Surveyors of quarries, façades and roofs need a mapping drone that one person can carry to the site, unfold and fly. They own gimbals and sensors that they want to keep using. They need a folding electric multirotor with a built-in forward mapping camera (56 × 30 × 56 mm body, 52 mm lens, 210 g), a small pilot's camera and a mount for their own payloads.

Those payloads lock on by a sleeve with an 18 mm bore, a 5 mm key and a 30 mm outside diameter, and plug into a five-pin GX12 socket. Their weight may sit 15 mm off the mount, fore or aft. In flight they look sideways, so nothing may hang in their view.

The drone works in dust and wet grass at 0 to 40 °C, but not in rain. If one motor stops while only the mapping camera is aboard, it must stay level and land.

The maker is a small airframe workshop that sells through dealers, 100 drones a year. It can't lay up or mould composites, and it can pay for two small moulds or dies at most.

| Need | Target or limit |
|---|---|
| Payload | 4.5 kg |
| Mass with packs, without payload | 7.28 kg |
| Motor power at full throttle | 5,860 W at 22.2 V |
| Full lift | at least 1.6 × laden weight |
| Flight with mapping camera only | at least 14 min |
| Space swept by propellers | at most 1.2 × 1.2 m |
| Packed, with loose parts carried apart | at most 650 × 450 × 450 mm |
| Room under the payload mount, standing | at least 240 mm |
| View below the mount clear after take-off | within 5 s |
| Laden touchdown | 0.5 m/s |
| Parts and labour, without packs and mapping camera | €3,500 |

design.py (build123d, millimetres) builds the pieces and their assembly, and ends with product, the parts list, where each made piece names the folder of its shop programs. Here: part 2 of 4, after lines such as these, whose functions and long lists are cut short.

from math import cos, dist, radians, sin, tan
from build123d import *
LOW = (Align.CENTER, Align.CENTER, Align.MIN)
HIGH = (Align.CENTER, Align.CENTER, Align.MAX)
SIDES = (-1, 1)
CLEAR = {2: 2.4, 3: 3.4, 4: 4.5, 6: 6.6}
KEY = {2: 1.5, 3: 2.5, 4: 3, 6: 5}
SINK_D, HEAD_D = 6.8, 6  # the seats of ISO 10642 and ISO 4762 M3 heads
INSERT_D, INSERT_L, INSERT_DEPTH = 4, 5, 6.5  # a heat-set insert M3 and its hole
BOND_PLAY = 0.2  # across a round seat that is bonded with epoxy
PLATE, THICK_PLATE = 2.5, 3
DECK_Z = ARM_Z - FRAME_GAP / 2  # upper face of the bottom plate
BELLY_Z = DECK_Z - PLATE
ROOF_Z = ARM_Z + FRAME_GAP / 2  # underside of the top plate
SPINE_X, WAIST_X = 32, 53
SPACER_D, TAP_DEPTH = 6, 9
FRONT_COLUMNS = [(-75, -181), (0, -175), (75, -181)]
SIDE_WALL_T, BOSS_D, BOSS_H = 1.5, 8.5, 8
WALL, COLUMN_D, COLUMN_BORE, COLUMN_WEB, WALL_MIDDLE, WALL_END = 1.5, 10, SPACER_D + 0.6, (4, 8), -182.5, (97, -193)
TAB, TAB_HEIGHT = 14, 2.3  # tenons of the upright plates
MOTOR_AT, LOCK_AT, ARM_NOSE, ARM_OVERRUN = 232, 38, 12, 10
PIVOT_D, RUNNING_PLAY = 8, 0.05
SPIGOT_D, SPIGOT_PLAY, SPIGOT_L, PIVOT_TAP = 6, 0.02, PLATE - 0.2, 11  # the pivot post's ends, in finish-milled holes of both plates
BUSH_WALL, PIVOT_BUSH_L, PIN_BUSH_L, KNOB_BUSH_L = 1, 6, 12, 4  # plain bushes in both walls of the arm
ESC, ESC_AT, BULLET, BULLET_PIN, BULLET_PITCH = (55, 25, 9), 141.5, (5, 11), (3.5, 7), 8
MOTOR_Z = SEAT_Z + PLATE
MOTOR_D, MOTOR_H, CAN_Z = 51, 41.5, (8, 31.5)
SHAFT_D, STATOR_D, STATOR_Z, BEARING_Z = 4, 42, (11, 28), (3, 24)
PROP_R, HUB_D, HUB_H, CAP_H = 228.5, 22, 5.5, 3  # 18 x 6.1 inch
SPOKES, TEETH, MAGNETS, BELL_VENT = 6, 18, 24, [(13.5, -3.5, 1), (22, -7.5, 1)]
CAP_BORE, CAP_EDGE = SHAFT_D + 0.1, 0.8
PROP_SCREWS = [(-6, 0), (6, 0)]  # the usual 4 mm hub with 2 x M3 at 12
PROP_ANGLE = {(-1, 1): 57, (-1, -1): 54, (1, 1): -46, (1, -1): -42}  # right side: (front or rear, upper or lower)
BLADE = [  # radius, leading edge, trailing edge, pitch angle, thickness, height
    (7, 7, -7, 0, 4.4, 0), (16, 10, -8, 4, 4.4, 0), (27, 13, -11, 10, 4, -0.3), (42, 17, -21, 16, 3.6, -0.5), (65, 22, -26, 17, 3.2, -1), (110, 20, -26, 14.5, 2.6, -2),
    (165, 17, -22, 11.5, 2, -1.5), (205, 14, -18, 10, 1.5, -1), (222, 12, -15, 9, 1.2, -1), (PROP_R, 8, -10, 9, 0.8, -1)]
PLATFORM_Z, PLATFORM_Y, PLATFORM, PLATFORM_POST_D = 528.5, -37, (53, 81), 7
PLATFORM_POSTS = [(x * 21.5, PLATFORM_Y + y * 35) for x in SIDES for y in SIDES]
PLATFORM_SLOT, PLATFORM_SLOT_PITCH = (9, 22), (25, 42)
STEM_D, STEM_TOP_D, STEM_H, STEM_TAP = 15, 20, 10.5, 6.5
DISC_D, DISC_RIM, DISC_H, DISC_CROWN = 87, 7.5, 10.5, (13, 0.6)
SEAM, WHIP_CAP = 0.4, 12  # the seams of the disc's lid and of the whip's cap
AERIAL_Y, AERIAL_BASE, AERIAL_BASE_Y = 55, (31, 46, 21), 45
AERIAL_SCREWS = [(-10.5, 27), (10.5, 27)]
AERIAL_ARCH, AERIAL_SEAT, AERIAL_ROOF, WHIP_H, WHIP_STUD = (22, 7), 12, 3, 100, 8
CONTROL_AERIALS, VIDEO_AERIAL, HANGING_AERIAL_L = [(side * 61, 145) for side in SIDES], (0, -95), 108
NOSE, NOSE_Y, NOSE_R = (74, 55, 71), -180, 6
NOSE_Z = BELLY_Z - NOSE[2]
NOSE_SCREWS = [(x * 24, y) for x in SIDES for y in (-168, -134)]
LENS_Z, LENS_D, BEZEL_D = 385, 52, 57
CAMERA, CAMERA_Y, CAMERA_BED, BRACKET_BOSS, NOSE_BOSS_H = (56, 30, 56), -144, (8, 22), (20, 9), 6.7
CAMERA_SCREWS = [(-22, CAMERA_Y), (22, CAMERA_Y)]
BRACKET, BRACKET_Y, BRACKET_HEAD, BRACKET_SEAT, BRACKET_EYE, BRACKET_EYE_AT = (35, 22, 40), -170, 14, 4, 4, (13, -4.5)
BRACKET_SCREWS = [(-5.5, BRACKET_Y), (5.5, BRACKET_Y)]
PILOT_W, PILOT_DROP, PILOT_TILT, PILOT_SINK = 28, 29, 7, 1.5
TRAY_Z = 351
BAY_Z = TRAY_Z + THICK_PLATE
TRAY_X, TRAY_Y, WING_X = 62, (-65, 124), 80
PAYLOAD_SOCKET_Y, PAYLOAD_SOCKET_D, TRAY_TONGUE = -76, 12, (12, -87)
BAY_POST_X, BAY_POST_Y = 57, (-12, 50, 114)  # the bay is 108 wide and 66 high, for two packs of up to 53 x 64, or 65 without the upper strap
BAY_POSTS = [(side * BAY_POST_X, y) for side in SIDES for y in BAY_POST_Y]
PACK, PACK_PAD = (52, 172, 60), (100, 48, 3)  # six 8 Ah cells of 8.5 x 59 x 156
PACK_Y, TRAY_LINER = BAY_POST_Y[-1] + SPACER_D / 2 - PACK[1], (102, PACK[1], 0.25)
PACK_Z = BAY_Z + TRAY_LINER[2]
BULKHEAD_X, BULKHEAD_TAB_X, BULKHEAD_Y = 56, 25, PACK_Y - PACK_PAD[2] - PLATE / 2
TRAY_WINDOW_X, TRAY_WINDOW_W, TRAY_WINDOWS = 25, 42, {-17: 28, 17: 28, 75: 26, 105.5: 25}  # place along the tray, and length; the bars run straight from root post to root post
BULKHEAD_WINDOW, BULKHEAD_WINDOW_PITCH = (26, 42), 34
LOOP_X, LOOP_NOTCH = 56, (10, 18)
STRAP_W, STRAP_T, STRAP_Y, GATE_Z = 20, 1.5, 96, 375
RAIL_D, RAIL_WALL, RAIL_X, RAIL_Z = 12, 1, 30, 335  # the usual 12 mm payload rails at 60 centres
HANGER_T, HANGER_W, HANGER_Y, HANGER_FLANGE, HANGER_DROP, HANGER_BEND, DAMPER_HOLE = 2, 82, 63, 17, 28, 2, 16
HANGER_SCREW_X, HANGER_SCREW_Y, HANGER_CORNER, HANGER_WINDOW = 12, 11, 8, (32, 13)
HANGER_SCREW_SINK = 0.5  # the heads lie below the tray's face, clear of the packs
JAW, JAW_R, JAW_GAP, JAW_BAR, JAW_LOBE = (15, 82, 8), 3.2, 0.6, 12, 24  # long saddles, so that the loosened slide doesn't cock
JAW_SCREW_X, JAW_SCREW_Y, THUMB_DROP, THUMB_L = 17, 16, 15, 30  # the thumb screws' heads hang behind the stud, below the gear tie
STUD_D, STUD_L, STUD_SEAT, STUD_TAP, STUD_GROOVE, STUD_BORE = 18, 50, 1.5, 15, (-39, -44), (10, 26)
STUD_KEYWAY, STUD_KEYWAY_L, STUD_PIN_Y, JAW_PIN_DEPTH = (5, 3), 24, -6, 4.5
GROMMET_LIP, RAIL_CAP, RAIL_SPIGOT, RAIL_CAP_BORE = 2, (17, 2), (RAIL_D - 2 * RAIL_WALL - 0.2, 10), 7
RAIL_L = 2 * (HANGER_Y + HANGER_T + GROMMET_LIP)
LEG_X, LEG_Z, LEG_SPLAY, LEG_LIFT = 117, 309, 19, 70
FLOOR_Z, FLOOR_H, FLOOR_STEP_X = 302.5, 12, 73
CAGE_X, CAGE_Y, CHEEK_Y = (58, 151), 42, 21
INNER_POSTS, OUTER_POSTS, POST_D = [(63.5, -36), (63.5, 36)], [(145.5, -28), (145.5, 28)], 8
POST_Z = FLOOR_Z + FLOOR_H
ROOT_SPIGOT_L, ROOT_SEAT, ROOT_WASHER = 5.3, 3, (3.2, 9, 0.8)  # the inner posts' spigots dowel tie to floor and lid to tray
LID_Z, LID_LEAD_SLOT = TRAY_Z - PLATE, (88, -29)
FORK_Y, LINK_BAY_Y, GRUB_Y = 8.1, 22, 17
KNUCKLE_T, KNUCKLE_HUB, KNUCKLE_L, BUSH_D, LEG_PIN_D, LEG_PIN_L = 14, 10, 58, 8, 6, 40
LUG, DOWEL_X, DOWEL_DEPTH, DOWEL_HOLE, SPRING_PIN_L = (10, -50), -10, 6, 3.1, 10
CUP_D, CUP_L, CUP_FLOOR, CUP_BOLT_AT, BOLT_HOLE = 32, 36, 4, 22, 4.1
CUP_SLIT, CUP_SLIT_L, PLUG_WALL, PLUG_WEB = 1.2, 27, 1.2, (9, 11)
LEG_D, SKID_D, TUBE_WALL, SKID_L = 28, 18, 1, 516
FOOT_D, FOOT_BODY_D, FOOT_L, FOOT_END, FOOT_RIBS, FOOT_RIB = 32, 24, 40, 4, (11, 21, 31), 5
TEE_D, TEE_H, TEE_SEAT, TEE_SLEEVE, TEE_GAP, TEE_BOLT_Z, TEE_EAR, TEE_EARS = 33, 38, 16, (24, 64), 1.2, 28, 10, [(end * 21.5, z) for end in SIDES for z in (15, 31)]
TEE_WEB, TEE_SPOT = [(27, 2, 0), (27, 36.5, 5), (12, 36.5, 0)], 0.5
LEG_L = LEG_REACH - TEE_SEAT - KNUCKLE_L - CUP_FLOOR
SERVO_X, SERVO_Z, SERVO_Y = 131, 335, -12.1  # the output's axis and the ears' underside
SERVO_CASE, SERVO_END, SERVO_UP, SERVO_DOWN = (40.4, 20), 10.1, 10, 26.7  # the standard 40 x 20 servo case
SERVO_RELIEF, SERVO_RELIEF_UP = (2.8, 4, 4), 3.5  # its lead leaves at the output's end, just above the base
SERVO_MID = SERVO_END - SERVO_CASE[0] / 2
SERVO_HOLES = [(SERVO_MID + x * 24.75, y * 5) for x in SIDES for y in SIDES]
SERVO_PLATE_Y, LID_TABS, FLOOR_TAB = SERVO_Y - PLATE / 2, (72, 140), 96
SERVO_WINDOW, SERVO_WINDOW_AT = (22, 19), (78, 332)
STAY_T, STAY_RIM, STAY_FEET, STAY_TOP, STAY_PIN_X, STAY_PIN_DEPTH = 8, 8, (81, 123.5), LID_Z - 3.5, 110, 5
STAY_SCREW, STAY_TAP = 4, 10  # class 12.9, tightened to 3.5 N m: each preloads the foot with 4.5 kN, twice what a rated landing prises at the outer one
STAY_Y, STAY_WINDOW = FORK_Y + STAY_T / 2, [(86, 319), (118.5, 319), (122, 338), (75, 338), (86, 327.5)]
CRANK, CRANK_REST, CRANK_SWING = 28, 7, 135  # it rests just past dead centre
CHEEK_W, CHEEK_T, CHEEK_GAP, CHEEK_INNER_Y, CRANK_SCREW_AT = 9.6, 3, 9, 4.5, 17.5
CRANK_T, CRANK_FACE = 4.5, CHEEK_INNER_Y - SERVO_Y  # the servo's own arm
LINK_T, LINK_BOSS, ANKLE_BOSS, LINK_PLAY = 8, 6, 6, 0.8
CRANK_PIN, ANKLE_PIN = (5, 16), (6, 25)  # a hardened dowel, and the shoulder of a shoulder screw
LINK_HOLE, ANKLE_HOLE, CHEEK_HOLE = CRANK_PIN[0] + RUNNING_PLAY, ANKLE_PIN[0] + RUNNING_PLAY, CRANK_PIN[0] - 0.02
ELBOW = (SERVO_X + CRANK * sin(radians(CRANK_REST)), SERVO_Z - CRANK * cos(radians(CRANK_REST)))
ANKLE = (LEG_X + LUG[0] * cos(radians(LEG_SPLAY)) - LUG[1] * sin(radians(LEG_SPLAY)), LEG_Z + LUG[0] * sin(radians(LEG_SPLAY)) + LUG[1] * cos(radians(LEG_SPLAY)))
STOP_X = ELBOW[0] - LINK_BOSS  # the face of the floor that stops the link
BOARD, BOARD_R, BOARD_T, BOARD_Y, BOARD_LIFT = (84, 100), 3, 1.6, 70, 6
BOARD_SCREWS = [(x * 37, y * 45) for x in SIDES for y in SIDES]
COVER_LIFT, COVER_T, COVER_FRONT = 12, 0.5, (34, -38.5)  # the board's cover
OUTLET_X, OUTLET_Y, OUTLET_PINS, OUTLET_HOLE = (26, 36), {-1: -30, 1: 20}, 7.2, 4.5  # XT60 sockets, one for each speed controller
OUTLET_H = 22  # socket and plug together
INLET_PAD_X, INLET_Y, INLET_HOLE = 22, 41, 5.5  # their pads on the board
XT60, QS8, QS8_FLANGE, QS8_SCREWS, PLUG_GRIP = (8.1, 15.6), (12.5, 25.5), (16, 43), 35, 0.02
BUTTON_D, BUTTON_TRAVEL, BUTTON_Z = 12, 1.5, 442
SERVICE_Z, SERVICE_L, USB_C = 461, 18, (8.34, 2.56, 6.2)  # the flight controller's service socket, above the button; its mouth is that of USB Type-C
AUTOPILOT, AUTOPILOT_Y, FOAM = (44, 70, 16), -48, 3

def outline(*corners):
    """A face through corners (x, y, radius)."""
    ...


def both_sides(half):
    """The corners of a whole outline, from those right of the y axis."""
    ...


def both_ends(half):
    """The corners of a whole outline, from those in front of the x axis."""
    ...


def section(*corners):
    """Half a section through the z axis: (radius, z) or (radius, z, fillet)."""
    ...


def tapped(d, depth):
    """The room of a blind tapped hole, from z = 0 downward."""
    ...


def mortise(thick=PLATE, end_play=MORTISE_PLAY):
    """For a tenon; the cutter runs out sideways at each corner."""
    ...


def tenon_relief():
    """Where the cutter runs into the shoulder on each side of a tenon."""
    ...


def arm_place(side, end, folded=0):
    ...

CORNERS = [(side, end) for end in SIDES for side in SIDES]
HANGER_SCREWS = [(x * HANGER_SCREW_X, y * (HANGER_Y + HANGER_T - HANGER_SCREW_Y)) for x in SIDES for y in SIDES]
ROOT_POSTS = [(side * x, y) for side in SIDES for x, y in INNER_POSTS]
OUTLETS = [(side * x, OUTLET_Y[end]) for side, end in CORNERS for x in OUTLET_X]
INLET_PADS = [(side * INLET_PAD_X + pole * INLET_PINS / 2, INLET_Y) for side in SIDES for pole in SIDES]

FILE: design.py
def make_motor_bell():
    """The vented top, with the shaft and the ring that retains it."""
    r, z = MOTOR_D / 2, CAN_Z[1]
    with BuildPart() as bell:
        revolve(section((0, 1), (2, 1), (2, BEARING_Z[0] - 0.6), (3.4, BEARING_Z[0] - 0.6), (3.4, BEARING_Z[0]), (2, BEARING_Z[0]), (2, BEARING_Z[1] + 5), (3.4, BEARING_Z[1] + 5), (3.4, z + 1),
                        (10, z + 1), (10, MOTOR_H - 3.5), (r - 2.5, z + 1), (r - 2.5, z), (r, z), (r, z + 2), (12.5, MOTOR_H - 1), (10, MOTOR_H - 1), (10, MOTOR_H), (2, MOTOR_H), (2, MOTOR_H + HUB_H + 2), (0, MOTOR_H + HUB_H + 2)))
        with BuildSketch(Plane.XY.offset(z)):
            with PolarLocations(0, SPOKES):
                add(outline(*both_ends(BELL_VENT)))
        extrude(amount=MOTOR_H, mode=Mode.SUBTRACT)
        with Locations((0, 0, MOTOR_H)), Locations(*PROP_SCREWS):
            Cylinder(1.5, 8, align=HIGH, mode=Mode.SUBTRACT)
    return bell.part


def propeller(hand):
    """Two blades on a hub; hand 1 lifts when it turns anticlockwise from above."""
    with BuildPart() as blade:
        for radius, lead, trail, angle, thick, height in BLADE:
            def skin(share, up):
                y = lead + (trail - lead) * share
                camber = (lead - trail) * 0.2 * share * (1 - share) * min(angle / 15, 1)
                return hand * y, height + y * tan(radians(angle)) + camber + up * thick / 2
            with BuildSketch(Plane.YZ.offset(radius)):
                with BuildLine():
                    Spline(*[skin(*p) for p in ((1, 0.15), (0.7, 0.7), (0.35, 1), (0.1, 0.75), (0, 0), (0.1, -0.75), (0.35, -1), (0.7, -0.7), (1, -0.15))])
                    Line(skin(1, -0.15), skin(1, 0.15))
                make_face()
        loft()
    with BuildPart() as prop:
        Cylinder(HUB_D / 2, HUB_H)
        with PolarLocations(0, 2):
            add(blade.part)
        Hole(SHAFT_D / 2)
        with Locations(*PROP_SCREWS):
            Hole(1.6)
    return prop.part


def make_propeller_ccw():
    return propeller(1)


def make_propeller_cw():
    return propeller(-1)


def make_propeller_cap():
    with BuildPart() as cap:
        Cylinder(HUB_D / 2, CAP_H, align=LOW)
        chamfer(cap.edges().sort_by(Axis.Z)[-1], CAP_EDGE)
        Hole(CAP_BORE / 2)
        with Locations((0, 0, CAP_H)), Locations(*PROP_SCREWS):
            CounterSinkHole(CLEAR[3] / 2, SINK_D / 2, counter_sink_angle=90)
    return cap.part


# ---------------------------------------------------------------- platform, aerial, nose


def make_platform():
    with BuildPart() as plate:
        with BuildSketch():
            with Locations((0, PLATFORM_Y)):
                RectangleRounded(*PLATFORM, 5)
                with GridLocations(*PLATFORM_SLOT_PITCH, 2, 2):
                    RectangleRounded(*PLATFORM_SLOT, 3, mode=Mode.SUBTRACT)
        extrude(amount=PLATE)
        with Locations(*PLATFORM_POSTS, (0, PLATFORM_Y)):
            Hole(CLEAR[3] / 2)
    return plate.part


STEM = [(STEM_D / 2 - 0.3, 0), (STEM_D / 2, 0.3), (STEM_D / 2, STEM_H - 5), (STEM_TOP_D / 2, STEM_H - 1.5), (STEM_TOP_D / 2, STEM_H)]


def make_disc_stem():
    with BuildPart() as stem:
        revolve(section((0, 0), *STEM, (0, STEM_H)))
        with Locations(Rot(180, 0, 0)):
            add(tapped(3, STEM_TAP), mode=Mode.SUBTRACT)
    return stem.part


def seam(radius, z):
    """The corners of a fine groove in a turned section."""
    return (radius, z - SEAM), (radius - SEAM, z), (radius, z + SEAM)


def make_satellite_disc():
    r, (crown, rise) = DISC_D / 2, DISC_CROWN
    with BuildPart() as disc:
        revolve(section((0, 0), (r, 0, 1.5), *seam(r, DISC_RIM - 1), (r, DISC_RIM, 0.4), (crown / 2 + rise, DISC_H - rise), (crown / 2, DISC_H), (0, DISC_H)))
    return disc.part


def make_aerial_base():
    width, length, height = AERIAL_BASE
    with BuildPart() as base:
        with BuildSketch():
            with Locations((0, AERIAL_BASE_Y)):
                RectangleRounded(width, length, 4.9)
        extrude(amount=height)
        chamfer(base.faces().sort_by(Axis.Z)[-1].edges(), 4, 2.5)
        with Locations((0, AERIAL_Y - 6, 0)):  # room for the aerial's nut
            Box(width - 2 * AERIAL_ROOF, 32, height - AERIAL_ROOF, align=LOW, mode=Mode.SUBTRACT)
        with BuildSketch(Plane.XZ.offset(-AERIAL_BASE_Y)):
            SlotOverall(*AERIAL_ARCH, rotation=90)
        extrude(amount=length, mode=Mode.SUBTRACT)
        with Locations((0, AERIAL_Y, 0)):
            Hole(CLEAR[6] / 2)
        with Locations((0, 0, height)), Locations(*AERIAL_SCREWS):
            CounterBoreHole(CLEAR[3] / 2, HEAD_D / 2 + 0.1, height - AERIAL_SEAT)
    return base.part


def make_whip_aerial():
    with BuildPart() as whip:
        revolve(section((0, -WHIP_STUD), (3, -WHIP_STUD), (3, 0), (5, 0), (5, 34), (3.2, 38), *seam(3.2, WHIP_H - WHIP_CAP), (3.2, WHIP_H, 2.5), (0, WHIP_H)))
    return whip.part


def make_control_aerial():
    with BuildPart() as dipole:
        revolve(section((0, -WHIP_STUD), (3, -WHIP_STUD), (3, 0), (4.5, 0), (4.5, 22), (3.5, 26), (3.2, HANGING_AERIAL_L, 2.5), (0, HANGING_AERIAL_L)))
    return dipole.part


def make_video_aerial():
    top = HANGING_AERIAL_L
    with BuildPart() as stalk:
        revolve(section((0, -WHIP_STUD), (3, -WHIP_STUD), (3, 0), (4.5, 0), (4.5, 10), (2.5, 12), (2.5, top - 18), (8, top - 15, 2), (8, top, 3), (0, top)))
    return stalk.part


def make_nose_box():
    """Built where it hangs; it is open behind."""
    width, length, height = NOSE
    with BuildPart() as box:
        extrude(Plane.XY.offset(NOSE_Z) * outline(*both_sides([(width / 2, NOSE_Y, NOSE_R), (width / 2, NOSE_Y + length, 0)])), height)
        with BuildSketch(Plane.XZ.offset(-NOSE_Y)):
            with Locations((0, LENS_Z)):
                Circle(BEZEL_D / 2)
        extrude(amount=2.5)
        fillet(box.faces().sort_by(Axis.Y)[0].edges(), 1)
        extrude(Plane.XY.offset(NOSE_Z + WALL) * outline(*both_sides([(width / 2 - WALL, NOSE_Y + WALL, NOSE_R - WALL), (width / 2 - WALL, NOSE_Y + length, 0)])), height - 2 * WALL, mode=Mode.SUBTRACT)
        with BuildSketch(Plane.XY.offset(NOSE_Z)):  # the camera's beds and the bosses for the inserts
            with Locations(*CAMERA_SCREWS):
                RectangleRounded(*CAMERA_BED, 3)
            with Locations((0, BRACKET_Y)):
                SlotOverall(*BRACKET_BOSS)
        extrude(amount=LENS_Z - CAMERA[2] / 2 - NOSE_Z)
        with Locations((0, 0, BELLY_Z)), Locations(*NOSE_SCREWS):
            Cylinder(BOSS_D / 2, NOSE_BOSS_H, align=HIGH)
        with Locations(Pos(0, NOSE_Y, LENS_Z) * Rot(90, 0, 0)):
            Cylinder(LENS_D / 2 + 0.4, 12, mode=Mode.SUBTRACT)
        with Locations((0, 0, BELLY_Z)):
            with Locations(*NOSE_SCREWS):
                Cylinder(INSERT_D / 2, INSERT_DEPTH + 1, align=HIGH, mode=Mode.SUBTRACT)
            with Locations((0, FRONT_COLUMNS[1][1] + 1)):  # clears a frame screw
                Cylinder(4, WALL + 1, align=HIGH, mode=Mode.SUBTRACT)
        with Locations((0, 0, NOSE_Z)):
            with Locations(*BRACKET_SCREWS):
                Cylinder(INSERT_D / 2, INSERT_DEPTH, align=LOW, mode=Mode.SUBTRACT)
            with Locations(*CAMERA_SCREWS):
                Cylinder(CLEAR[3] / 2, 10, align=LOW, mode=Mode.SUBTRACT)
    return box.part


def make_mapping_camera():
    """Its origin is the middle of the body; the lens looks toward -y."""
    front = CAMERA_Y - NOSE_Y + 1
    with BuildPart() as camera:
        Box(*CAMERA)
        fillet(camera.edges().filter_by(Axis.Y), 2)
        with BuildSketch(Plane.XY):
            add(outline((0, 0, 0), (0, 3 - front, 0), (5, 3 - front, 0), (6, 5 - front, 0), (18, 4 - front, 0), (18, 2 - front, 0), (23, 2 - front, 0), (24, -front, 0), (LENS_D / 2, -front, 0), (LENS_D / 2, 0, 0)))
        revolve(axis=Axis.Y)
        with Locations(*[(x, 0, -CAMERA[2] / 2) for x, _ in CAMERA_SCREWS]):
            Cylinder(1.5, 6, align=LOW, mode=Mode.SUBTRACT)
    return camera.part


def make_camera_bracket():
    width, length, height = BRACKET
    with BuildPart() as bracket:
        Box(*BRACKET, align=HIGH)
        fillet(bracket.edges().filter_by(Axis.X).group_by(Axis.Z)[0], 6)
        with Locations((0, 0, -BRACKET_HEAD)):
            Box(PILOT_W, length, height, align=HIGH, mode=Mode.SUBTRACT)
        with Locations(*[(side * BRACKET_EYE_AT[0], 0, BRACKET_EYE_AT[1]) for side in SIDES]):
            Box(BRACKET_EYE, length, BRACKET_EYE, mode=Mode.SUBTRACT)
        with Locations(*[Pos(x, 0, -BRACKET_HEAD) * Rot(180, 0, 0) for x, _ in BRACKET_SCREWS]):
            CounterBoreHole(CLEAR[3] / 2, HEAD_D / 2 + 0.1, BRACKET_HEAD - BRACKET_SEAT)
        with Locations(*[Pos(side * width / 2, 0, -PILOT_DROP) * Rot(0, side * 90, 0) for side in SIDES]):
            CounterBoreHole(CLEAR[2] / 2, 2.2, PILOT_SINK, 5)
    return bracket.part


def make_pilot_camera():
    with BuildPart() as camera:
        Box(PILOT_W, 16, 25)
        fillet(camera.edges().filter_by(Axis.Y), 3)
        with BuildSketch(Plane.XY):
            add(outline((0, 0, 0), (0, -26, 0), (6.5, -25, 0), (7, -27, 0), (8.5, -27, 0.5), (8.5, -20, 0), (6.5, -19, 0), (6.5, -13, 0), (10, -12, 0), (11, 0, 0)))
        revolve(axis=Axis.Y)
        with Locations(*[Pos(side * PILOT_W / 2, 0, 0) * Rot(0, side * 90, 0) for side in SIDES]):
            Cylinder(1, 5, align=HIGH, mode=Mode.SUBTRACT)
    return camera.part


# ---------------------------------------------------------------- pack bay and payload slide

STRAP_X = PACK[0] + 0.25 + STRAP_T / 2


def make_pack_tray():
    with BuildPart() as tray:
        with BuildSketch():
            add(outline(*both_sides([(*TRAY_TONGUE, 10), (TRAY_TONGUE[0], TRAY_Y[0], 3), (BULKHEAD_X, TRAY_Y[0], 3), (BULKHEAD_X, -CAGE_Y, 2), (WING_X, -CAGE_Y, 4), (WING_X, CAGE_Y + 4, 4), (TRAY_X, CAGE_Y + 14, 6), (TRAY_X, TRAY_Y[1], 6)])))
            with Locations(*[(side * BULKHEAD_TAB_X, BULKHEAD_Y) for side in SIDES]):
                add(mortise(), mode=Mode.SUBTRACT)
            with Locations(*[(side * STRAP_X, STRAP_Y) for side in SIDES]):
                SlotOverall(STRAP_W + 4, 3, rotation=90, mode=Mode.SUBTRACT)
            for y, length in TRAY_WINDOWS.items():
                with Locations(*[(side * TRAY_WINDOW_X, y) for side in SIDES]):
                    RectangleRounded(TRAY_WINDOW_W, length, 4, mode=Mode.SUBTRACT)
        extrude(amount=THICK_PLATE)
        with Locations((0, PAYLOAD_SOCKET_Y)):
            Hole(PAYLOAD_SOCKET_D / 2 + 0.1)
        with Locations(*ROOT_POSTS):
            Hole(SPIGOT_D / 2)
        with Locations(*BAY_POSTS):
            Hole(CLEAR[3] / 2)
        with Locations((0, 0, THICK_PLATE)), Locations(*HANGER_SCREWS):
            CounterSinkHole(CLEAR[3] / 2, SINK_D / 2 + HANGER_SCREW_SINK, counter_sink_angle=90)
    return tray.part


def make_bulkhead():
    """Stands between tray and bottom plate; the packs are pushed against it."""
    height = BELLY_Z - BAY_Z
    with BuildPart() as plate:
        with BuildSketch():
            add(outline(*both_sides([(BULKHEAD_X, 0, 0), (BULKHEAD_X, height - 8, 3), (WAIST_X - 1, height, 0)])))
            with Locations(*[(side * BULKHEAD_TAB_X, height / 2) for side in SIDES]):
                Rectangle(TAB, height + 2 * TAB_HEIGHT)
                with GridLocations(0, height, 1, 2):
                    add(tenon_relief(), mode=Mode.SUBTRACT)
            with Locations((0, height / 2)), GridLocations(BULKHEAD_WINDOW_PITCH, 0, 3, 1):
                RectangleRounded(*BULKHEAD_WINDOW, 5, mode=Mode.SUBTRACT)
            with Locations(*[(side * BULKHEAD_X, 0) for side in SIDES]):  # the landing gear's leads pass here
                RectangleRounded(*LOOP_NOTCH, 2, mode=Mode.SUBTRACT)
        extrude(amount=PLATE / 2, both=True)
    return plate.part


def make_pack_pad():
    """On the bulkhead; the gate strap presses the packs into it"""
    with BuildPart() as pad:
        with BuildSketch():
            RectangleRounded(*PACK_PAD[:2], 5)
        extrude(amount=PACK_PAD[2])
    return pad.part


def make_tray_liner():
    with BuildPart() as liner:
        with BuildSketch():
            RectangleRounded(*TRAY_LINER[:2], 5)
        extrude(amount=TRAY_LINER[2])
    return liner.part


def make_pack():
    with BuildPart() as pack:
        Box(*PACK, align=(Align.CENTER, Align.MIN, Align.MIN))
        fillet(pack.edges().filter_by(Axis.Y), 3)
    return pack.part


def make_gate_strap():
    """From one rear post to the other, across the packs' ends"""
    with BuildPart() as strap:
        with BuildSketch():
            with Locations((0, SPACER_D / 2)):
                Rectangle(2 * BAY_POST_X, STRAP_T, align=(Align.CENTER, Align.MIN))
            with GridLocations(2 * BAY_POST_X, 0, 2, 1):
                Circle(SPACER_D / 2 + STRAP_T)
                Circle(SPACER_D / 2, mode=Mode.SUBTRACT)
        extrude(amount=STRAP_W / 2, both=True)
    return strap.part


def make_pack_strap():
    """Holds the packs down, just inside the bay's mouth, where fingers reach."""
    height = PACK_Z + PACK[2] - TRAY_Z
    with BuildPart() as strap:
        with BuildSketch(Plane.XZ):
            with Locations((0, height / 2)):
                RectangleRounded(2 * STRAP_X + STRAP_T, height + 2 * STRAP_T, STRAP_T + 0.5)
                RectangleRounded(2 * STRAP_X - STRAP_T, height, 0.5, mode=Mode.SUBTRACT)
        extrude(amount=STRAP_W / 2, both=True)
    return strap.part


def make_rail_hanger():
    """The flange lies under the tray at z = 0 and points to +y; the web's back is y = 0"""
    t, r = HANGER_T, HANGER_BEND
    with BuildPart() as hanger:
        extrude(Plane.YZ * outline((0, -HANGER_DROP, 0), (t, -HANGER_DROP, 0), (t, -t, r), (HANGER_FLANGE, -t, 0), (HANGER_FLANGE, 0, 0), (0, 0, r + t)), HANGER_W / 2, both=True)
        fillet(hanger.edges().filter_by(Axis.Y).group_by(Axis.Z)[0], HANGER_CORNER)
        with Locations(*[Pos(side * RAIL_X, 0, RAIL_Z - TRAY_Z) * Rot(90, 0, 0) for side in SIDES]):
            Hole(DAMPER_HOLE / 2)
        with BuildSketch(Plane.XZ):
            with Locations((0, RAIL_Z - TRAY_Z)):
                SlotOverall(*HANGER_WINDOW)
        extrude(amount=-t, mode=Mode.SUBTRACT)
        with Locations(*[(side * HANGER_SCREW_X, HANGER_SCREW_Y) for side in SIDES]):
            Hole(CLEAR[3] / 2)
    return hanger.part


def tube(d, wall, length):
    with BuildPart() as stock:
        Cylinder(d / 2, length, align=LOW)
        Hole(d / 2 - wall)
    return stock.part


def make_payload_rail():
    return tube(RAIL_D, RAIL_WALL, RAIL_L)


def make_rail_cap():
    """Bonded into a rail's end. It is wider than the hanger's hole, so that the rail can't creep out of its dampers"""
    (d, t), (spigot, length) = RAIL_CAP, RAIL_SPIGOT
    with BuildPart() as cap:
        revolve(section((RAIL_CAP_BORE / 2, t), (d / 2, t), (d / 2, 0), (spigot / 2, 0), (spigot / 2, 0.5 - length), (spigot / 2 - 0.5, -length), (RAIL_CAP_BORE / 2, -length)))
    return cap.part


JAW_FACE = JAW_GAP / 2
JAW_BACK = JAW_FACE + JAW[2]


JAW_SCREWS = [(side * JAW_SCREW_X, JAW_SCREW_Y) for side in SIDES]
STUD_Z = RAIL_Z - JAW_BACK + STUD_SEAT

def jaw_plan(lobe):
    """Two saddles and a bar; the lower jaw's bar has a lobe for the stud."""
    inner, outer, end, front, back, r = RAIL_X - JAW[0] / 2, RAIL_X + JAW[0] / 2, JAW[1] / 2, JAW_SCREW_Y - JAW_BAR / 2, JAW_SCREW_Y + JAW_BAR / 2, JAW_R
    nose = [(lobe / 2, -lobe / 2, lobe / 2 - 0.5), (lobe / 2, front, r)] if lobe else []
    return outline(*both_sides([*nose, (inner, front, r), (inner, -end, 1), (outer, -end, 1), (outer, end, 1), (inner, end, 1), (inner, back, r)]))


def jaw(screw_hole, lobe=0):
    """Half of the payload slide, above the rails' axes"""
    with BuildPart() as half:
        extrude(Plane.XY.offset(JAW_FACE) * jaw_plan(lobe), JAW[2], dir=(0, 0, 1))
        with Locations(*[Pos(side * RAIL_X, 0) * Rot(90, 0, 0) for side in SIDES]):
            Hole(RAIL_D / 2)
        with Locations(*JAW_SCREWS):
            Hole(screw_hole / 2)
    return half.part


def make_upper_jaw():
    return jaw(4)


def make_lower_jaw():
    with BuildPart() as lower:
        add(jaw(CLEAR[4], JAW_LOBE))
        with Locations((0, 0, JAW_BACK)):
            CounterBoreHole(CLEAR[6] / 2, STUD_D / 2 + 0.1, STUD_SEAT)
        with Locations((0, STUD_PIN_Y, JAW_BACK - STUD_SEAT)):
            Hole(DOWEL_HOLE / 2, JAW_PIN_DEPTH)
    return lower.part


STUD = [(STUD_D / 2 - 0.3, 0), (STUD_D / 2, -0.3), (STUD_D / 2, STUD_GROOVE[0]), (STUD_D / 2 - 2, STUD_GROOVE[0]),
        (STUD_D / 2 - 2, STUD_GROOVE[1]), (STUD_D / 2, STUD_GROOVE[1]), (STUD_D / 2, 1 - STUD_L), (STUD_D / 2 - 1, -STUD_L)]


def make_payload_stud():
    """The gimbal's ball-lock sleeve snaps into its groove, and the sleeve's 5 mm key sets the heading; a spring pin passes that torque to the jaw, past the screw"""
    width, depth = STUD_KEYWAY
    with BuildPart() as stud:
        revolve(section((0, 0), *STUD, (0, -STUD_L)))
        add(tapped(6, STUD_TAP), mode=Mode.SUBTRACT)
        with Locations((0, STUD_PIN_Y)):
            Cylinder(1.5, DOWEL_DEPTH + 0.5, align=HIGH, mode=Mode.SUBTRACT)
        with Locations((0, 0, -STUD_L)):
            Cylinder(STUD_BORE[0] / 2, STUD_BORE[1], align=LOW, mode=Mode.SUBTRACT)
        with BuildSketch(Plane.XZ.offset(STUD_D / 2)):
            with Locations((0, -STUD_L)):
                SlotOverall(2 * STUD_KEYWAY_L, width, rotation=90)
        extrude(amount=-depth, mode=Mode.SUBTRACT)
    return stud.part


def make_payload_socket():
    """The tray's underside is z = 0"""
    r = PAYLOAD_SOCKET_D / 2
    with BuildPart() as socket:
        revolve(section((0, -14), (4.5, -14), (4.5, -8), (r, -8), (r, 0), (7.5, 0), (7.5, 1.5), (r, 1.5), (r, 7), (4.8, 7), (4.8, 0), (0, 0)))
        with Locations((0, 4.8)):  # its key
            Box(1.5, 2, 7, align=LOW)
    return socket.part


# ---------------------------------------------------------------- landing gear

FLOOR_PLAN = both_ends([(76, -FORK_Y, 4), (STOP_X, -FORK_Y, 0), (STOP_X, -LINK_BAY_Y, 3.5), (CAGE_X[1], -LINK_BAY_Y, 3), (CAGE_X[1], -36, 6), (133, -36, 6), (122.5, -CHEEK_Y, 3.5),
                        (92, -CHEEK_Y, 10), (76, -CAGE_Y, 8), (CAGE_X[0], -CAGE_Y, 5)])
FLOOR_SLOT, FLOOR_SLOT_X, HEAD_SINK, FLOOR_POCKET_DEPTH = (58, 11), 66, 3.2, FLOOR_H - PLATE
FLOOR_POCKETS = [[(74.5, 40, 3.2), (91, 18.5, 10), (106, 18.5, 3.2), (106, 10.6, 3.2), (86, 10.6, 3.2), (86, 16.5, 1), (74.5, 16.5, 3.2)],
                 [(127.5, 24, 3.2), (140.5, 24, 3.2), (140.5, 34, 3.2), (134.5, 34, 3.2)]]  # underneath
LID_PLAN = [(CAGE_X[0], -CAGE_Y, 3), (140, -CAGE_Y, 3), (142, -35, 2), (155, -33, 3), (154, -3.5, 3), (133, -3.5, 3), (133, LINK_BAY_Y, 3), (CAGE_X[1], LINK_BAY_Y, 3), (CAGE_X[1], 33.5, 4),
            (141, 33.5, 2), (139, CAGE_Y + 2, 3), (CAGE_X[0], CAGE_Y + 2, 3), (CAGE_X[0], 0, 3), (CAGE_X[0] + 2.5, -6, 3), (CAGE_X[0] + 2.5, -18, 3), (CAGE_X[0], -24, 3)]
LID_VENT, LID_VENTS_AT, LID_VENT_PITCH, LID_VENT_COUNT, LID_WINDOW, LID_WINDOW_AT, LID_LEAD_WAY = (6, 13), (108, -6), 10.2, 5, (42, 20), (107, 23), (15, 10)
STAY_SCREWS = [(x, side * STAY_Y) for x in STAY_FEET for side in SIDES]  # on both cheeks, so that one floor serves left and right
STAY_PINS = [(STAY_PIN_X, side * STAY_Y) for side in SIDES]
TIE_X = FLOOR_STEP_X - 0.3
TIE_PLAN = both_sides([(TIE_X, -CAGE_Y, 3), (TIE_X, CAGE_Y + 2, 6), (36, 54, 20)])  # a bar leads from each rear root post to the other
TIE_WINDOW, TIE_WINDOW_Y, TIE_SIDE_WINDOW_X, TIE_SIDE_WINDOW_Y, TIE_SIDE_WINDOW = (52, 73), 5.5, 49, (-17, 22), (15, 20)


def make_cage_floor():
    with BuildPart() as floor:
        with BuildSketch():
            add(outline(*FLOOR_PLAN))
            with Locations((FLOOR_SLOT_X, 0)):
                SlotOverall(*FLOOR_SLOT, rotation=90, mode=Mode.SUBTRACT)
        extrude(amount=FLOOR_H)
        for pocket in FLOOR_POCKETS:
            for side in SIDES:
                extrude(outline(*[(x, side * y, r) for x, y, r in pocket]), FLOOR_POCKET_DEPTH, dir=(0, 0, 1), mode=Mode.SUBTRACT)
        with Locations((FLOOR_STEP_X, 0, FLOOR_H)):  # the tie lies flush
            Box(20, 3 * CAGE_Y, PLATE, align=(Align.MAX, Align.CENTER, Align.MAX), mode=Mode.SUBTRACT)
        with BuildSketch(Plane.XY.offset(FLOOR_H)):
            with Locations(*[(FLOOR_TAB, side * SERVO_PLATE_Y) for side in SIDES]):
                add(mortise())
        extrude(amount=-PLATE, mode=Mode.SUBTRACT)
        with Locations(Rot(180, 0, 0)), Locations(*INNER_POSTS, *OUTER_POSTS):
            CounterBoreHole(CLEAR[3] / 2, HEAD_D / 2, HEAD_SINK)
        with Locations((0, 0, FLOOR_H - PLATE)), Locations(*INNER_POSTS):
            Cylinder(SPIGOT_D / 2, ROOT_SEAT, align=HIGH, mode=Mode.SUBTRACT)
        with Locations(*STAY_SCREWS):
            Hole(CLEAR[STAY_SCREW] / 2)
        with Locations((0, 0, FLOOR_H)), Locations(*STAY_PINS):
            Cylinder(DOWEL_HOLE / 2, STAY_PIN_DEPTH, align=HIGH, mode=Mode.SUBTRACT)
        with Locations((LEG_X, GRUB_Y)):  # a set screw holds the leg's pin
            Cylinder(1.5, LEG_Z - FLOOR_Z, align=LOW, mode=Mode.SUBTRACT)
        with Locations(Pos(LEG_X, 0, LEG_Z - FLOOR_Z) * Rot(90, 0, 0)):
            Hole(LEG_PIN_D / 2)
    return floor.part


def make_cage_lid():
    with BuildPart() as lid:
        with BuildSketch():
            add(outline(*LID_PLAN))
            with Locations(LID_VENTS_AT), GridLocations(LID_VENT_PITCH, 0, LID_VENT_COUNT, 1):
                RectangleRounded(*LID_VENT, 2, mode=Mode.SUBTRACT)
            with Locations(LID_LEAD_SLOT):
                RectangleRounded(*LID_LEAD_WAY, 3, mode=Mode.SUBTRACT)
            with Locations(LID_WINDOW_AT):
                RectangleRounded(*LID_WINDOW, 3, mode=Mode.SUBTRACT)
            with Locations(*[(x, SERVO_PLATE_Y) for x in LID_TABS]):
                add(mortise(), mode=Mode.SUBTRACT)
            with Locations((LID_TABS[0], STAY_Y)):
                add(mortise(STAY_T, 2 * RUNNING_PLAY), mode=Mode.SUBTRACT)
        extrude(amount=PLATE / 2, both=True)
        with Locations(*INNER_POSTS):
            Hole(SPIGOT_D / 2)
        with Locations(*OUTER_POSTS):
            Hole(CLEAR[3] / 2)
    return lid.part


def make_servo_plate():
    """Stands between floor and lid; drawn with the aircraft's x and z"""
    inner = CAGE_X[0] + 2
    with BuildPart() as plate:
        with BuildSketch():
            add(outline((inner, POST_Z + 1, 0), (FLOOR_STEP_X, POST_Z + 1, 3), (FLOOR_STEP_X + 3, POST_Z, 0), (CAGE_X[1], POST_Z, 3), (CAGE_X[1], LID_Z, 0), (inner, LID_Z, 0)))
            with Locations(*[(x, LID_Z) for x in LID_TABS], (FLOOR_TAB, POST_Z)):
                Rectangle(TAB, 2 * TAB_HEIGHT)
                add(tenon_relief(), mode=Mode.SUBTRACT)
            with Locations((SERVO_X + SERVO_MID, SERVO_Z)):
                RectangleRounded(SERVO_CASE[0] + 0.6, SERVO_CASE[1] + 0.6, 1.1, mode=Mode.SUBTRACT)
            with Locations(SERVO_WINDOW_AT):
                RectangleRounded(*SERVO_WINDOW, 6, mode=Mode.SUBTRACT)
            with Locations((SERVO_X + SERVO_END, SERVO_Z)):  # the lead's strain relief passes here
                RectangleRounded(2 * SERVO_RELIEF[0] + 0.6, SERVO_RELIEF[1] + 0.6, 1.1, mode=Mode.SUBTRACT)
        extrude(amount=PLATE / 2, both=True)
        with Locations((SERVO_X, SERVO_Z)), Locations(*SERVO_HOLES):
            Hole(CLEAR[3] / 2)
    return plate.part


def make_crank_stay():
    """Pinned and screwed to the floor, it bears the crank's pin, and so takes the link's 1800 N of a hard landing past the servo; its tenon braces the lid"""
    inner, outer, top, r = LID_TABS[0] - TAB / 2, LID_TABS[0] + TAB / 2, LID_Z + TAB_HEIGHT, 3.2
    with BuildPart() as stay:
        with BuildSketch():
            add(outline((STAY_FEET[0] - 5, POST_Z, 0), (STOP_X - 0.5, POST_Z, 0), (STOP_X - 0.5, POST_Z + 3, r), (SERVO_X + STAY_RIM, SERVO_Z - 4, 8), (SERVO_X + STAY_RIM, STAY_TOP, 6),
                        (outer, STAY_TOP, r), (outer, top, 0), (inner, top, 0), (inner, SERVO_Z, 6)))
            add(outline(*[(*corner, r) for corner in STAY_WINDOW]), mode=Mode.SUBTRACT)
        extrude(amount=STAY_T / 2, both=True)
        with Locations((SERVO_X, SERVO_Z)):
            Hole(LINK_HOLE / 2)
        with Locations(*[Pos(x, POST_Z) * Rot(90, 0, 0) for x in STAY_FEET]):
            add(tapped(STAY_SCREW, STAY_TAP), mode=Mode.SUBTRACT)
        with Locations(Pos(STAY_PIN_X, POST_Z) * Rot(90, 0, 0)):
            Hole(1.5, DOWEL_DEPTH)
    return stay.part


def make_crank_cheek():
    """Two, pressed on two dowels like a chain's link, straddle stay and link, so that both pins work in double shear; the servo's arm only turns them"""
    with BuildPart() as cheek:
        with BuildSketch():
            SlotCenterPoint((CRANK / 2, 0), (0, 0), CHEEK_W)
        extrude(amount=CHEEK_T)
        with Locations((0, 0), (CRANK, 0)):
            Hole(CHEEK_HOLE / 2)
        with Locations((CRANK_SCREW_AT, 0)):
            Hole(CLEAR[3] / 2)
    return cheek.part


def make_gear_tie():
    """Ties the two cage floors together; the payload stud and the thumb screws slide in its window."""
    with BuildPart() as tie:
        with BuildSketch():
            add(outline(*TIE_PLAN))
            with Locations((0, TIE_WINDOW_Y)):
                RectangleRounded(*TIE_WINDOW, 6, mode=Mode.SUBTRACT)
            with Locations(*[(side * TIE_SIDE_WINDOW_X, y) for side in SIDES for y in TIE_SIDE_WINDOW_Y]):
                RectangleRounded(*TIE_SIDE_WINDOW, 5, mode=Mode.SUBTRACT)
        extrude(amount=PLATE)
        with Locations(*ROOT_POSTS):
            Hole(SPIGOT_D / 2)
    return tie.part


def make_gear_servo():
    with BuildPart() as case:
        with BuildSketch(Plane.XY.offset(-SERVO_DOWN)):
            with Locations((SERVO_MID, 0)):
                RectangleRounded(*SERVO_CASE, 1)
        extrude(amount=SERVO_DOWN + SERVO_UP)
        with BuildSketch():
            with Locations((SERVO_MID, 0)):
                RectangleRounded(54.5, SERVO_CASE[1], 1.6)
            with Locations(*SERVO_HOLES):
                Circle(1.6, mode=Mode.SUBTRACT)
        extrude(amount=2.5)
        with Locations((SERVO_END, 0, SERVO_RELIEF_UP - SERVO_DOWN)):
            Box(*SERVO_RELIEF, align=(Align.MIN, Align.CENTER, Align.CENTER))
        with Locations((0, 0, SERVO_UP)):
            Cylinder(6.5, 1.6, align=LOW)
        with Locations((0, 0, SERVO_UP + 1.6)):
            Hole(3, 4)
    return case.part


def make_servo_crank():
    """The 25-tooth output with its aluminium arm"""
    with BuildPart() as crank:
        with BuildSketch(Plane.XY.offset(CRANK_FACE)):
            SlotCenterPoint((CRANK_SCREW_AT / 2, 0), (0, 0), 8)
            Circle(6)
        extrude(amount=-CRANK_T)
        with Locations((0, 0, CRANK_FACE)):
            Cylinder(2.95, CRANK_FACE - SERVO_UP + 2.4, align=HIGH)
        with Locations((CRANK_SCREW_AT, 0)):
            Hole(1.5)
    return crank.part


LINK_HORN = [(147, 276, 20), (152, 295, 5), (164, 299, 2), (164, 309, 1.5), (160, 309, 1.5), (158, 305.5, 3), (146, 307, 10)]
LINK_BACK = [(142.5, 290, 14), (ANKLE[0] - ANKLE_BOSS, 273, 20)]


def make_gear_link():
    """Drawn with the aircraft's x and z. Its bowed neck, 9 deep, bears a rated landing's 1800 N at 150 MPa; the horn is a thumb tab that breaks the lock by hand."""
    (ex, ez), (ax, az), a, b = ELBOW, ANKLE, ANKLE_BOSS, LINK_BOSS
    with BuildPart() as link:
        with BuildSketch():
            add(outline((ax - a, az - a, a - 0.2), (ax + a, az - a, a - 0.2), (ax + a, az + 3, 5), *LINK_HORN, (ex + 3, ez + b, 4), (ex - b, ez + b, b - 0.5), (ex - b, ez - b / 2, b - 0.5), *LINK_BACK))
        extrude(amount=LINK_T / 2, both=True)
        with Locations(ELBOW):
            Hole(LINK_HOLE / 2)
        with Locations(ANKLE):
            Hole(ANKLE_HOLE / 2)
    return link.part


KNUCKLE_PLAN = both_sides([(KNUCKLE_HUB, KNUCKLE_HUB, KNUCKLE_HUB - 0.1), (KNUCKLE_HUB, -14, 20), (12, -36, 20), (15, -46, 10), (15, -KNUCKLE_L, 0)])
KNUCKLE_TAP, KNUCKLE_SLOT, KNUCKLE_SLOT_Z, KNUCKLE_RECESS = 14, (29, 14), -23.5, 6
KNUCKLE_EYE, KNUCKLE_EYE_AT = 5, (-9, -45)


def make_leg_knuckle():
    with BuildPart() as knuckle:
        with BuildSketch(Plane.XZ):
            add(outline(*KNUCKLE_PLAN))
        extrude(amount=KNUCKLE_T / 2, both=True)
        for side in SIDES:
            with BuildSketch(Plane.XZ.offset(side * (KNUCKLE_T / 2 - KNUCKLE_RECESS))):
                with Locations((0, KNUCKLE_SLOT_Z)):
                    SlotOverall(*KNUCKLE_SLOT, rotation=90)
            extrude(amount=side * KNUCKLE_RECESS, mode=Mode.SUBTRACT)
        with Locations(Plane.XZ):
            Hole(BUSH_D / 2)
            with Locations(LUG):
                Hole(ANKLE_PIN[0] / 2)
            with Locations(KNUCKLE_EYE_AT):
                Hole(KNUCKLE_EYE / 2)
        with Locations(Pos(0, 0, -KNUCKLE_L) * Rot(180, 0, 0)):
            add(tapped(6, KNUCKLE_TAP), mode=Mode.SUBTRACT)
        with Locations((DOWEL_X, 0, -KNUCKLE_L)):
            Cylinder(1.5, DOWEL_DEPTH, align=LOW, mode=Mode.SUBTRACT)
    return knuckle.part


CUP_BORE = LEG_D + 0.05  # the cross bolt draws the slit cup shut on the leg


def make_leg_cup():
    r = CUP_D / 2
    with BuildPart() as cup:
        revolve(section((CLEAR[6] / 2, 0), (r - 0.8, 0), (r, -0.8), (r, 0.4 - CUP_L), (r - 0.4, -CUP_L), (CUP_BORE / 2 + 0.5, -CUP_L), (CUP_BORE / 2, 0.5 - CUP_L), (CUP_BORE / 2, -CUP_FLOOR), (CLEAR[6] / 2, -CUP_FLOOR)))
        with Locations((DOWEL_X, 0)):
            Hole(DOWEL_HOLE / 2)
        with Locations(Pos(0, 0, -CUP_BOLT_AT) * Rot(90, 0, 0)):
            Hole(BOLT_HOLE / 2)
        with Locations((0, 0, -CUP_L)):
            Box(2 * CUP_D, CUP_SLIT, CUP_SLIT_L, align=LOW, mode=Mode.SUBTRACT)
    return cup.part


LEG_BOLTS = (TEE_BOLT_Z - TEE_SEAT, LEG_L - CUP_BOLT_AT + CUP_FLOOR)


def make_leg():
    with BuildPart() as leg:
        add(tube(LEG_D, TUBE_WALL, LEG_L))
        with Locations(Pos(0, 0, LEG_BOLTS[0]) * Rot(0, 90, 0)):
            Hole(BOLT_HOLE / 2)
        with Locations(Pos(0, 0, LEG_BOLTS[1]) * Rot(90, 0, 0)):
            Hole(BOLT_HOLE / 2)
    return leg.part


PLUG_D, PLUG_L = LEG_D - 2 * TUBE_WALL - BOND_PLAY, LEG_BOLTS[0] + LEG_L - LEG_BOLTS[1]


def make_leg_plug():
    """Bonded flush into each end of a leg, the same way up; its web keeps the cross bolt from crushing the tube"""
    with BuildPart() as plug:
        add(tube(PLUG_D, PLUG_WALL, PLUG_L))
        with BuildSketch(Plane.XY.offset(LEG_BOLTS[0])):
            Circle(PLUG_D / 2 - PLUG_WALL / 2)
            Rectangle(PLUG_D, PLUG_WEB[0], mode=Mode.INTERSECT)
        extrude(amount=PLUG_WEB[1] / 2, both=True)
        with Locations(Pos(0, 0, LEG_BOLTS[0]) * Rot(0, 90, 0)):
            Hole(CLEAR[4] / 2)
    return plug.part


def make_skid():
    return tube(SKID_D, TUBE_WALL, SKID_L)


def make_tee():
    """Slit from above, so that its screws draw it shut on leg and skid; the origin is on the skid's axis."""
    r = TEE_D / 2
    with BuildPart() as tee:
        revolve(section((0, 0), (TEE_SLEEVE[0] / 2 - 0.5, 0), (r, TEE_SEAT, 20), (r, TEE_H, 0.8), (0, TEE_H)))
        with BuildSketch(Plane.XY):
            add(outline(*both_ends([(0, -TEE_SLEEVE[1] / 2, 0), (TEE_SLEEVE[0] / 2 - 1, -TEE_SLEEVE[1] / 2, 0), (TEE_SLEEVE[0] / 2, -TEE_SLEEVE[1] / 2 + 10, 0)])))
        revolve(axis=Axis.Y)
        extrude(Plane.YZ * outline(*both_sides(TEE_WEB)), TEE_EAR / 2, both=True)
        Box(TEE_GAP, 2 * TEE_SLEEVE[1], 2 * TEE_H, align=LOW, mode=Mode.SUBTRACT)
        with Locations((0, 0, TEE_SEAT)):
            Cylinder(LEG_D / 2 + 0.2, TEE_H, align=LOW, mode=Mode.SUBTRACT)
        Cylinder(SKID_D / 2, 2 * TEE_SLEEVE[1], rotation=(90, 0, 0), mode=Mode.SUBTRACT)
        with Locations(Plane.YZ):
            with Locations(*TEE_EARS):
                Hole(CLEAR[3] / 2)
            with Locations((0, TEE_BOLT_Z)):
                Hole(CLEAR[4] / 2)
        with Locations((0, 0, TEE_BOLT_Z)), PolarLocations(r + 1 - TEE_SPOT, 2):
            Cylinder(4.5, 2, rotation=(0, 90, 0), mode=Mode.SUBTRACT)
    return tee.part


FOOT_SHAPE = [(FOOT_BODY_D / 2 - 0.5, 0, 5), *[c for z in FOOT_RIBS for c in ((FOOT_BODY_D / 2, z - FOOT_RIB / 2 - 0.4, 0.5), (FOOT_D / 2, z - FOOT_RIB / 2, 1.5), (FOOT_D / 2, z + FOOT_RIB / 2, 1.5),
                                                                                (FOOT_BODY_D / 2, z + FOOT_RIB / 2 + 0.4, 0.5))], (FOOT_BODY_D / 2 - 0.5, FOOT_L, 1)]
FOOT_BORE = SKID_D - 0.4  # it grips the skid


def make_foot():
    with BuildPart() as foot:
        revolve(section((0, 0), *FOOT_SHAPE, (FOOT_BORE / 2 + 0.8, FOOT_L), (FOOT_BORE / 2, FOOT_L - 1), (FOOT_BORE / 2, FOOT_END), (0, FOOT_END)))
    return foot.part


# ---------------------------------------------------------------- electrics


def make_power_board():
    with BuildPart() as board:
        with BuildSketch():
            RectangleRounded(*BOARD, BOARD_R)
        extrude(amount=BOARD_T)
        with Locations(*BOARD_SCREWS):
            Hole(1.6)
        with Locations(*[(x, y + pole * OUTLET_PINS / 2) for x, y in OUTLETS for pole in SIDES]):
            Hole(OUTLET_HOLE / 2)
        with Locations(*INLET_PADS):
            Hole(INLET_HOLE / 2)
    return board.part


def make_board_cover():
    with BuildPart() as cover:
        with BuildSketch():
            RectangleRounded(BOARD[0] + 3, BOARD[1] + 2, BOARD_R)
            with Locations((0, COVER_FRONT[1])):
                Rectangle(2 * COVER_FRONT[0], BOARD[1], align=(Align.CENTER, Align.MAX), mode=Mode.SUBTRACT)
            with Locations(*[(side * sum(OUTLET_X) / 2, y) for side in SIDES for y in OUTLET_Y.values()]):
                Rectangle(OUTLET_X[1] - OUTLET_X[0] + XT60[0] + 1, XT60[1] + 1.5, mode=Mode.SUBTRACT)
            for x, y in INLET_PADS:
                SlotCenterPoint((x, BOARD[1] / 2 + 3), (x, y + 2), MAIN_LEAD + 1.5, mode=Mode.SUBTRACT)
        extrude(amount=COVER_T)
        with Locations(*BOARD_SCREWS):
            Hole(CLEAR[3] / 2)
    return cover.part


def module(size, corner=2):
    """A cased or sleeved electronic unit, standing on z = 0."""
    with BuildPart() as unit:
        with BuildSketch():
            RectangleRounded(*size[:2], corner)
        extrude(amount=size[2])
        chamfer(unit.faces().sort_by(Axis.Z)[-1].edges(), 0.8)
    return unit.part


def make_damping_pad():
    with BuildPart() as pad:
        with BuildSketch():
            RectangleRounded(*AUTOPILOT[:2], 4)
            RectangleRounded(AUTOPILOT[0] - 16, AUTOPILOT[1] - 16, 4, mode=Mode.SUBTRACT)
        extrude(amount=FOAM)
    return pad.part


def make_speed_controller():
    with BuildPart() as esc:
        Box(*ESC)
        fillet(esc.edges().filter_by(Axis.X), 1)
        with BuildSketch(Plane.YZ.offset(ESC[0] / 2)):  # the sockets of the motor's plugs
            with GridLocations(BULLET_PITCH, 0, 3, 1):
                Circle(BULLET_PIN[0] / 2 - PLUG_GRIP)
        extrude(amount=-BULLET_PIN[1], mode=Mode.SUBTRACT)
    return esc.part


def make_motor_plug():
    with BuildPart() as bullet:
        Cylinder(BULLET[0] / 2, BULLET[1], align=LOW)
        Cylinder(BULLET_PIN[0] / 2, BULLET_PIN[1] - 0.5, align=HIGH)
    return bullet.part


def keyed(width, length, inset=0):
    """The face of a power plug: one end is rounded, so that it goes in one way only."""
    x, y = width / 2 - inset, length / 2 - inset
    return outline((-x, -y, 0), (x, -y, 0), (x, y, 0.4 * width - inset), (-x, y, 0.4 * width - inset))


def make_xt60_socket():
    with BuildPart() as socket:
        extrude(keyed(*XT60), 7)
        extrude(keyed(*XT60, 0.8), 14)
        with GridLocations(0, OUTLET_PINS, 1, 2):
            Cylinder(OUTLET_HOLE / 2 - 0.15, BOARD_T + 1, align=HIGH)
    return socket.part


def make_xt60_plug():
    with BuildPart() as plug:
        extrude(Plane.XY.offset(7) * keyed(*XT60), OUTLET_H - 7)
        extrude(keyed(*XT60, 0.8 + PLUG_GRIP), 14, mode=Mode.SUBTRACT)
    return plug.part


def make_qs8_socket():
    with BuildPart() as socket:
        with BuildSketch():
            RectangleRounded(*QS8_FLANGE, 4)
            with GridLocations(0, QS8_SCREWS, 1, 2):
                Circle(1.6, mode=Mode.SUBTRACT)
        extrude(amount=2)
        extrude(keyed(*QS8), -14)
        extrude(Plane.XY.offset(2) * keyed(*QS8, 1 + PLUG_GRIP), -10, mode=Mode.SUBTRACT)
    return socket.part


def make_qs8_plug():
    with BuildPart() as plug:
        extrude(Plane.XY.offset(2) * keyed(*QS8), 16)
        extrude(Plane.XY.offset(2) * keyed(*QS8, 1), -10)
    return plug.part


def make_arming_button():
    with BuildPart() as button:
        revolve(section((0, -18), (5, -18), (5, -12), (BUTTON_D / 2, -12), (BUTTON_D / 2, 0), (7, 0), (7, 0.7), (6.2, 1.5), (4.6, 1.5), (4.6, -1 - BUTTON_TRAVEL), (0, -1 - BUTTON_TRAVEL)))
        with Locations((0, 0, -18)), GridLocations(5, 0, 2, 1):
            Box(0.5, 2.2, 5, align=HIGH)
    return button.part


def make_button_plunger():
    with BuildPart() as plunger:
        revolve(section((0, -1), (4.5, -1), (4.5, 3.5, 0.3), (0, 3.5)))
    return plunger.part


def make_service_socket():
    """Firmware is loaded and logs are read here; the wall's outer face is z = 0."""
    r, flange = BUTTON_D / 2, 1.5
    with BuildPart() as socket:
        revolve(section((0, -SERVICE_L), (5, -SERVICE_L), (5, -12), (r, -12), (r, 0), (7, 0), (7, 0.7), (6.2, flange), (0, flange)))
        with BuildSketch(Plane.XY.offset(flange)):
            SlotOverall(*USB_C[:2])
            Rectangle(6.7, 0.7, mode=Mode.SUBTRACT)
        extrude(amount=-USB_C[2], mode=Mode.SUBTRACT)
    return socket.part


def grommet(hole, bore, panel):
    """The panel's outer face is z = 0."""
    rim, lip = hole / 2 + 2.5, GROMMET_LIP
    with BuildPart() as ring:
        revolve(section((bore / 2, lip), (rim, lip, 0.8), (rim, 0), (hole / 2, 0), (hole / 2, -panel), (rim, -panel), (rim, -panel - lip, 0.8), (bore / 2, -panel - lip)))
    return ring.part


# ---------------------------------------------------------------- standard parts


def screw(head, d, length, key, top):
    with BuildPart() as part:
        revolve(section((0, -length), (d / 2 - 0.3, -length), (d / 2, 0.3 - length), *head, (0, top)))
        with BuildSketch(Plane.XY.offset(top)):
            RegularPolygon(key / 2, 6, major_radius=False)
        extrude(amount=-0.4 * d, mode=Mode.SUBTRACT)
    return part.part


def cap_screw(d, length):
    r = {2: 1.9, 3: 2.75, 4: 3.5, 6: 5}[d]
    return screw([(d / 2, 0), (r, 0), (r, 0.9 * d), (0.9 * r, d)], d, length, KEY[d], d)


def button_screw(d, length):
    return screw([(d / 2, 0), (0.95 * d, 0), (0.95 * d, 0.2 * d), (0.45 * d, 0.55 * d)], d, length, KEY[d] - 0.5, 0.55 * d)


def sunk_screw(length):
    return screw([(1.5, -1.86), (3.36, 0)], 3, length, 2, 0)


def shoulder_screw(d, length):
    size, reach, neck, relief, head, high, key = {6: (5, 9.5, 3.86, 2.4, 10, 4.5, 3)}[d]
    r = d / 2 - 0.01
    return screw([(size / 2, -relief), (neck / 2, -relief), (neck / 2, 0), (r, 0), (r, length), (head / 2, length), (head / 2, length + high)], size, reach, key, length + high)


def set_screw(d, length):
    return screw([(d / 2, 0)], d, length, d / 2, 0)


def washer(bore, d, thick):
    return tube(d, (d - bore) / 2, thick)


def make_thumb_screw():
    with BuildPart() as part:
        revolve(section((0, -THUMB_L), (2, -THUMB_L), (2, 0), (4, 0), (4, 6), (8, 6, 0.4), (8, 9.5, 0.4), (0, 9.5)))
    return part.part


def nut(d, flats, hexagon, height):
    with BuildPart() as part:
        with BuildSketch():
            RegularPolygon(flats / 2, 6, major_radius=False)
        extrude(amount=hexagon)
        Cylinder(0.46 * flats, height, align=LOW)
        Hole(d / 2)
    return part.part


def make_insert():
    with BuildPart() as insert:
        Cylinder(INSERT_D / 2, INSERT_L, align=HIGH)
        Hole(1.5)
    return insert.part


def make_flanged_bush():
    with BuildPart() as bush:
        revolve(section((3.02, 1), (6, 1), (6, 0), (BUSH_D / 2, 0), (BUSH_D / 2, -2.4), (BUSH_D / 2 - 0.2, -3), (3.02, -3)))
    return bush.part


def plain_bush(bore, length):
    r = bore / 2 + BUSH_WALL
    with BuildPart() as bush:
        revolve(section((bore / 2 + 0.3, 0), (r, 0), (r, 0.5 - length), (r - 0.3, -length), (bore / 2, -length), (bore / 2, -0.3)))
    return bush.part


def dowel(d, length):
    with BuildPart() as pin:
        Cylinder(d / 2, length, align=LOW)
        chamfer(pin.edges().filter_by(GeomType.CIRCLE), d / 12)
    return pin.part


# ---------------------------------------------------------------- where each copy sits, in the order of assembly

places, bodies, joins = {}, {"frame": []}, []
UP, DOWN, AFT, AHEAD = (0, 0, 1), (0, 0, -1), (0, 1, 0), (0, -1, 0)
FLIP = Rot(180, 0, 0)
CORNER_NAME = {(side, end): ("front " if end < 0 else "rear ") + ("left" if side < 0 else "right") for side, end in CORNERS}
SIDE_NAME, LEVEL_NAME = {-1: "left", 1: "right"}, {1: "upper", -1: "lower"}


def fit(piece, body, *spots):
    """Sets copies of a piece on a body, and gives their names."""
    first = len(places.setdefault(piece, []))
    places[piece] += spots
    names = [f"{piece}-{first + k + 1}" for k in range(len(spots))]
    bodies.setdefault(body, []).extend(names)
    return names


def way(spot, x=0, y=0, z=1):
    """A direction of a placed piece, in the aircraft's frame."""
    return [round(v, 6) for v in (spot * Pos(x, y, z)).position - spot.position]


def put(names, coming_from=None, travel=70):
    return {"put": names, "from": coming_from, "travel": travel} if coming_from else {"put": names}


def drive(piece, body, *spots):
    """The step in which screws, nuts or inserts go in along their own axes."""
    return put(fit(piece, body, *spots), way(spots[0]))


def group(name, steps, coming_from, travel):
    return [{"group": name, "steps": steps}, put(["@" + name], coming_from, travel)]


def join(how, first, second):
    joins.extend([a, b, how] for a in first for b in second)


def above(points, z, on=Location()):
    return [on * Pos(x, y, z) for x, y in points]


def below(points, z, on=Location()):
    return [spot * FLIP for spot in above(points, z, on)]


def facing(spot, direction, across=(1, 0, 0)):
    return Plane(spot, across, direction).location


def motor_place(corner, level):
    """On a motor's mounting face, z toward its propeller."""
    return arm_place(*corner) * Pos(MOTOR_AT, 0) * (Location() if level > 0 else FLIP) * Pos(0, 0, MOTOR_Z)


def rotor_name(corner, level):
    return f"{CORNER_NAME[corner]} {LEVEL_NAME[level]} rotor"


def rotor_place(corner, level):
    """The same place, x along the blades."""
    side, end = corner
    return Pos(motor_place(corner, level).position) * Rot(0, 0, side * PROP_ANGLE[end, level]) * (Location() if level > 0 else FLIP)


def screwed_wall(name, wall, screws, *fittings):
    """A wall gets its inserts on the bench, stands on the bottom plate, and is screwed to it."""
    inserts = [drive("Insert M3", "frame", *above(screws, ROOF_Z)), drive("Insert M3", "frame", *below(screws, DECK_Z))]
    join("press", inserts[0]["put"] + inserts[1]["put"], wall)  # melted in
    return [*group(name, [put(wall), *inserts, *fittings], UP, 70), drive("Sunk screw M3x8", "frame", *below(screws, BELLY_Z))]
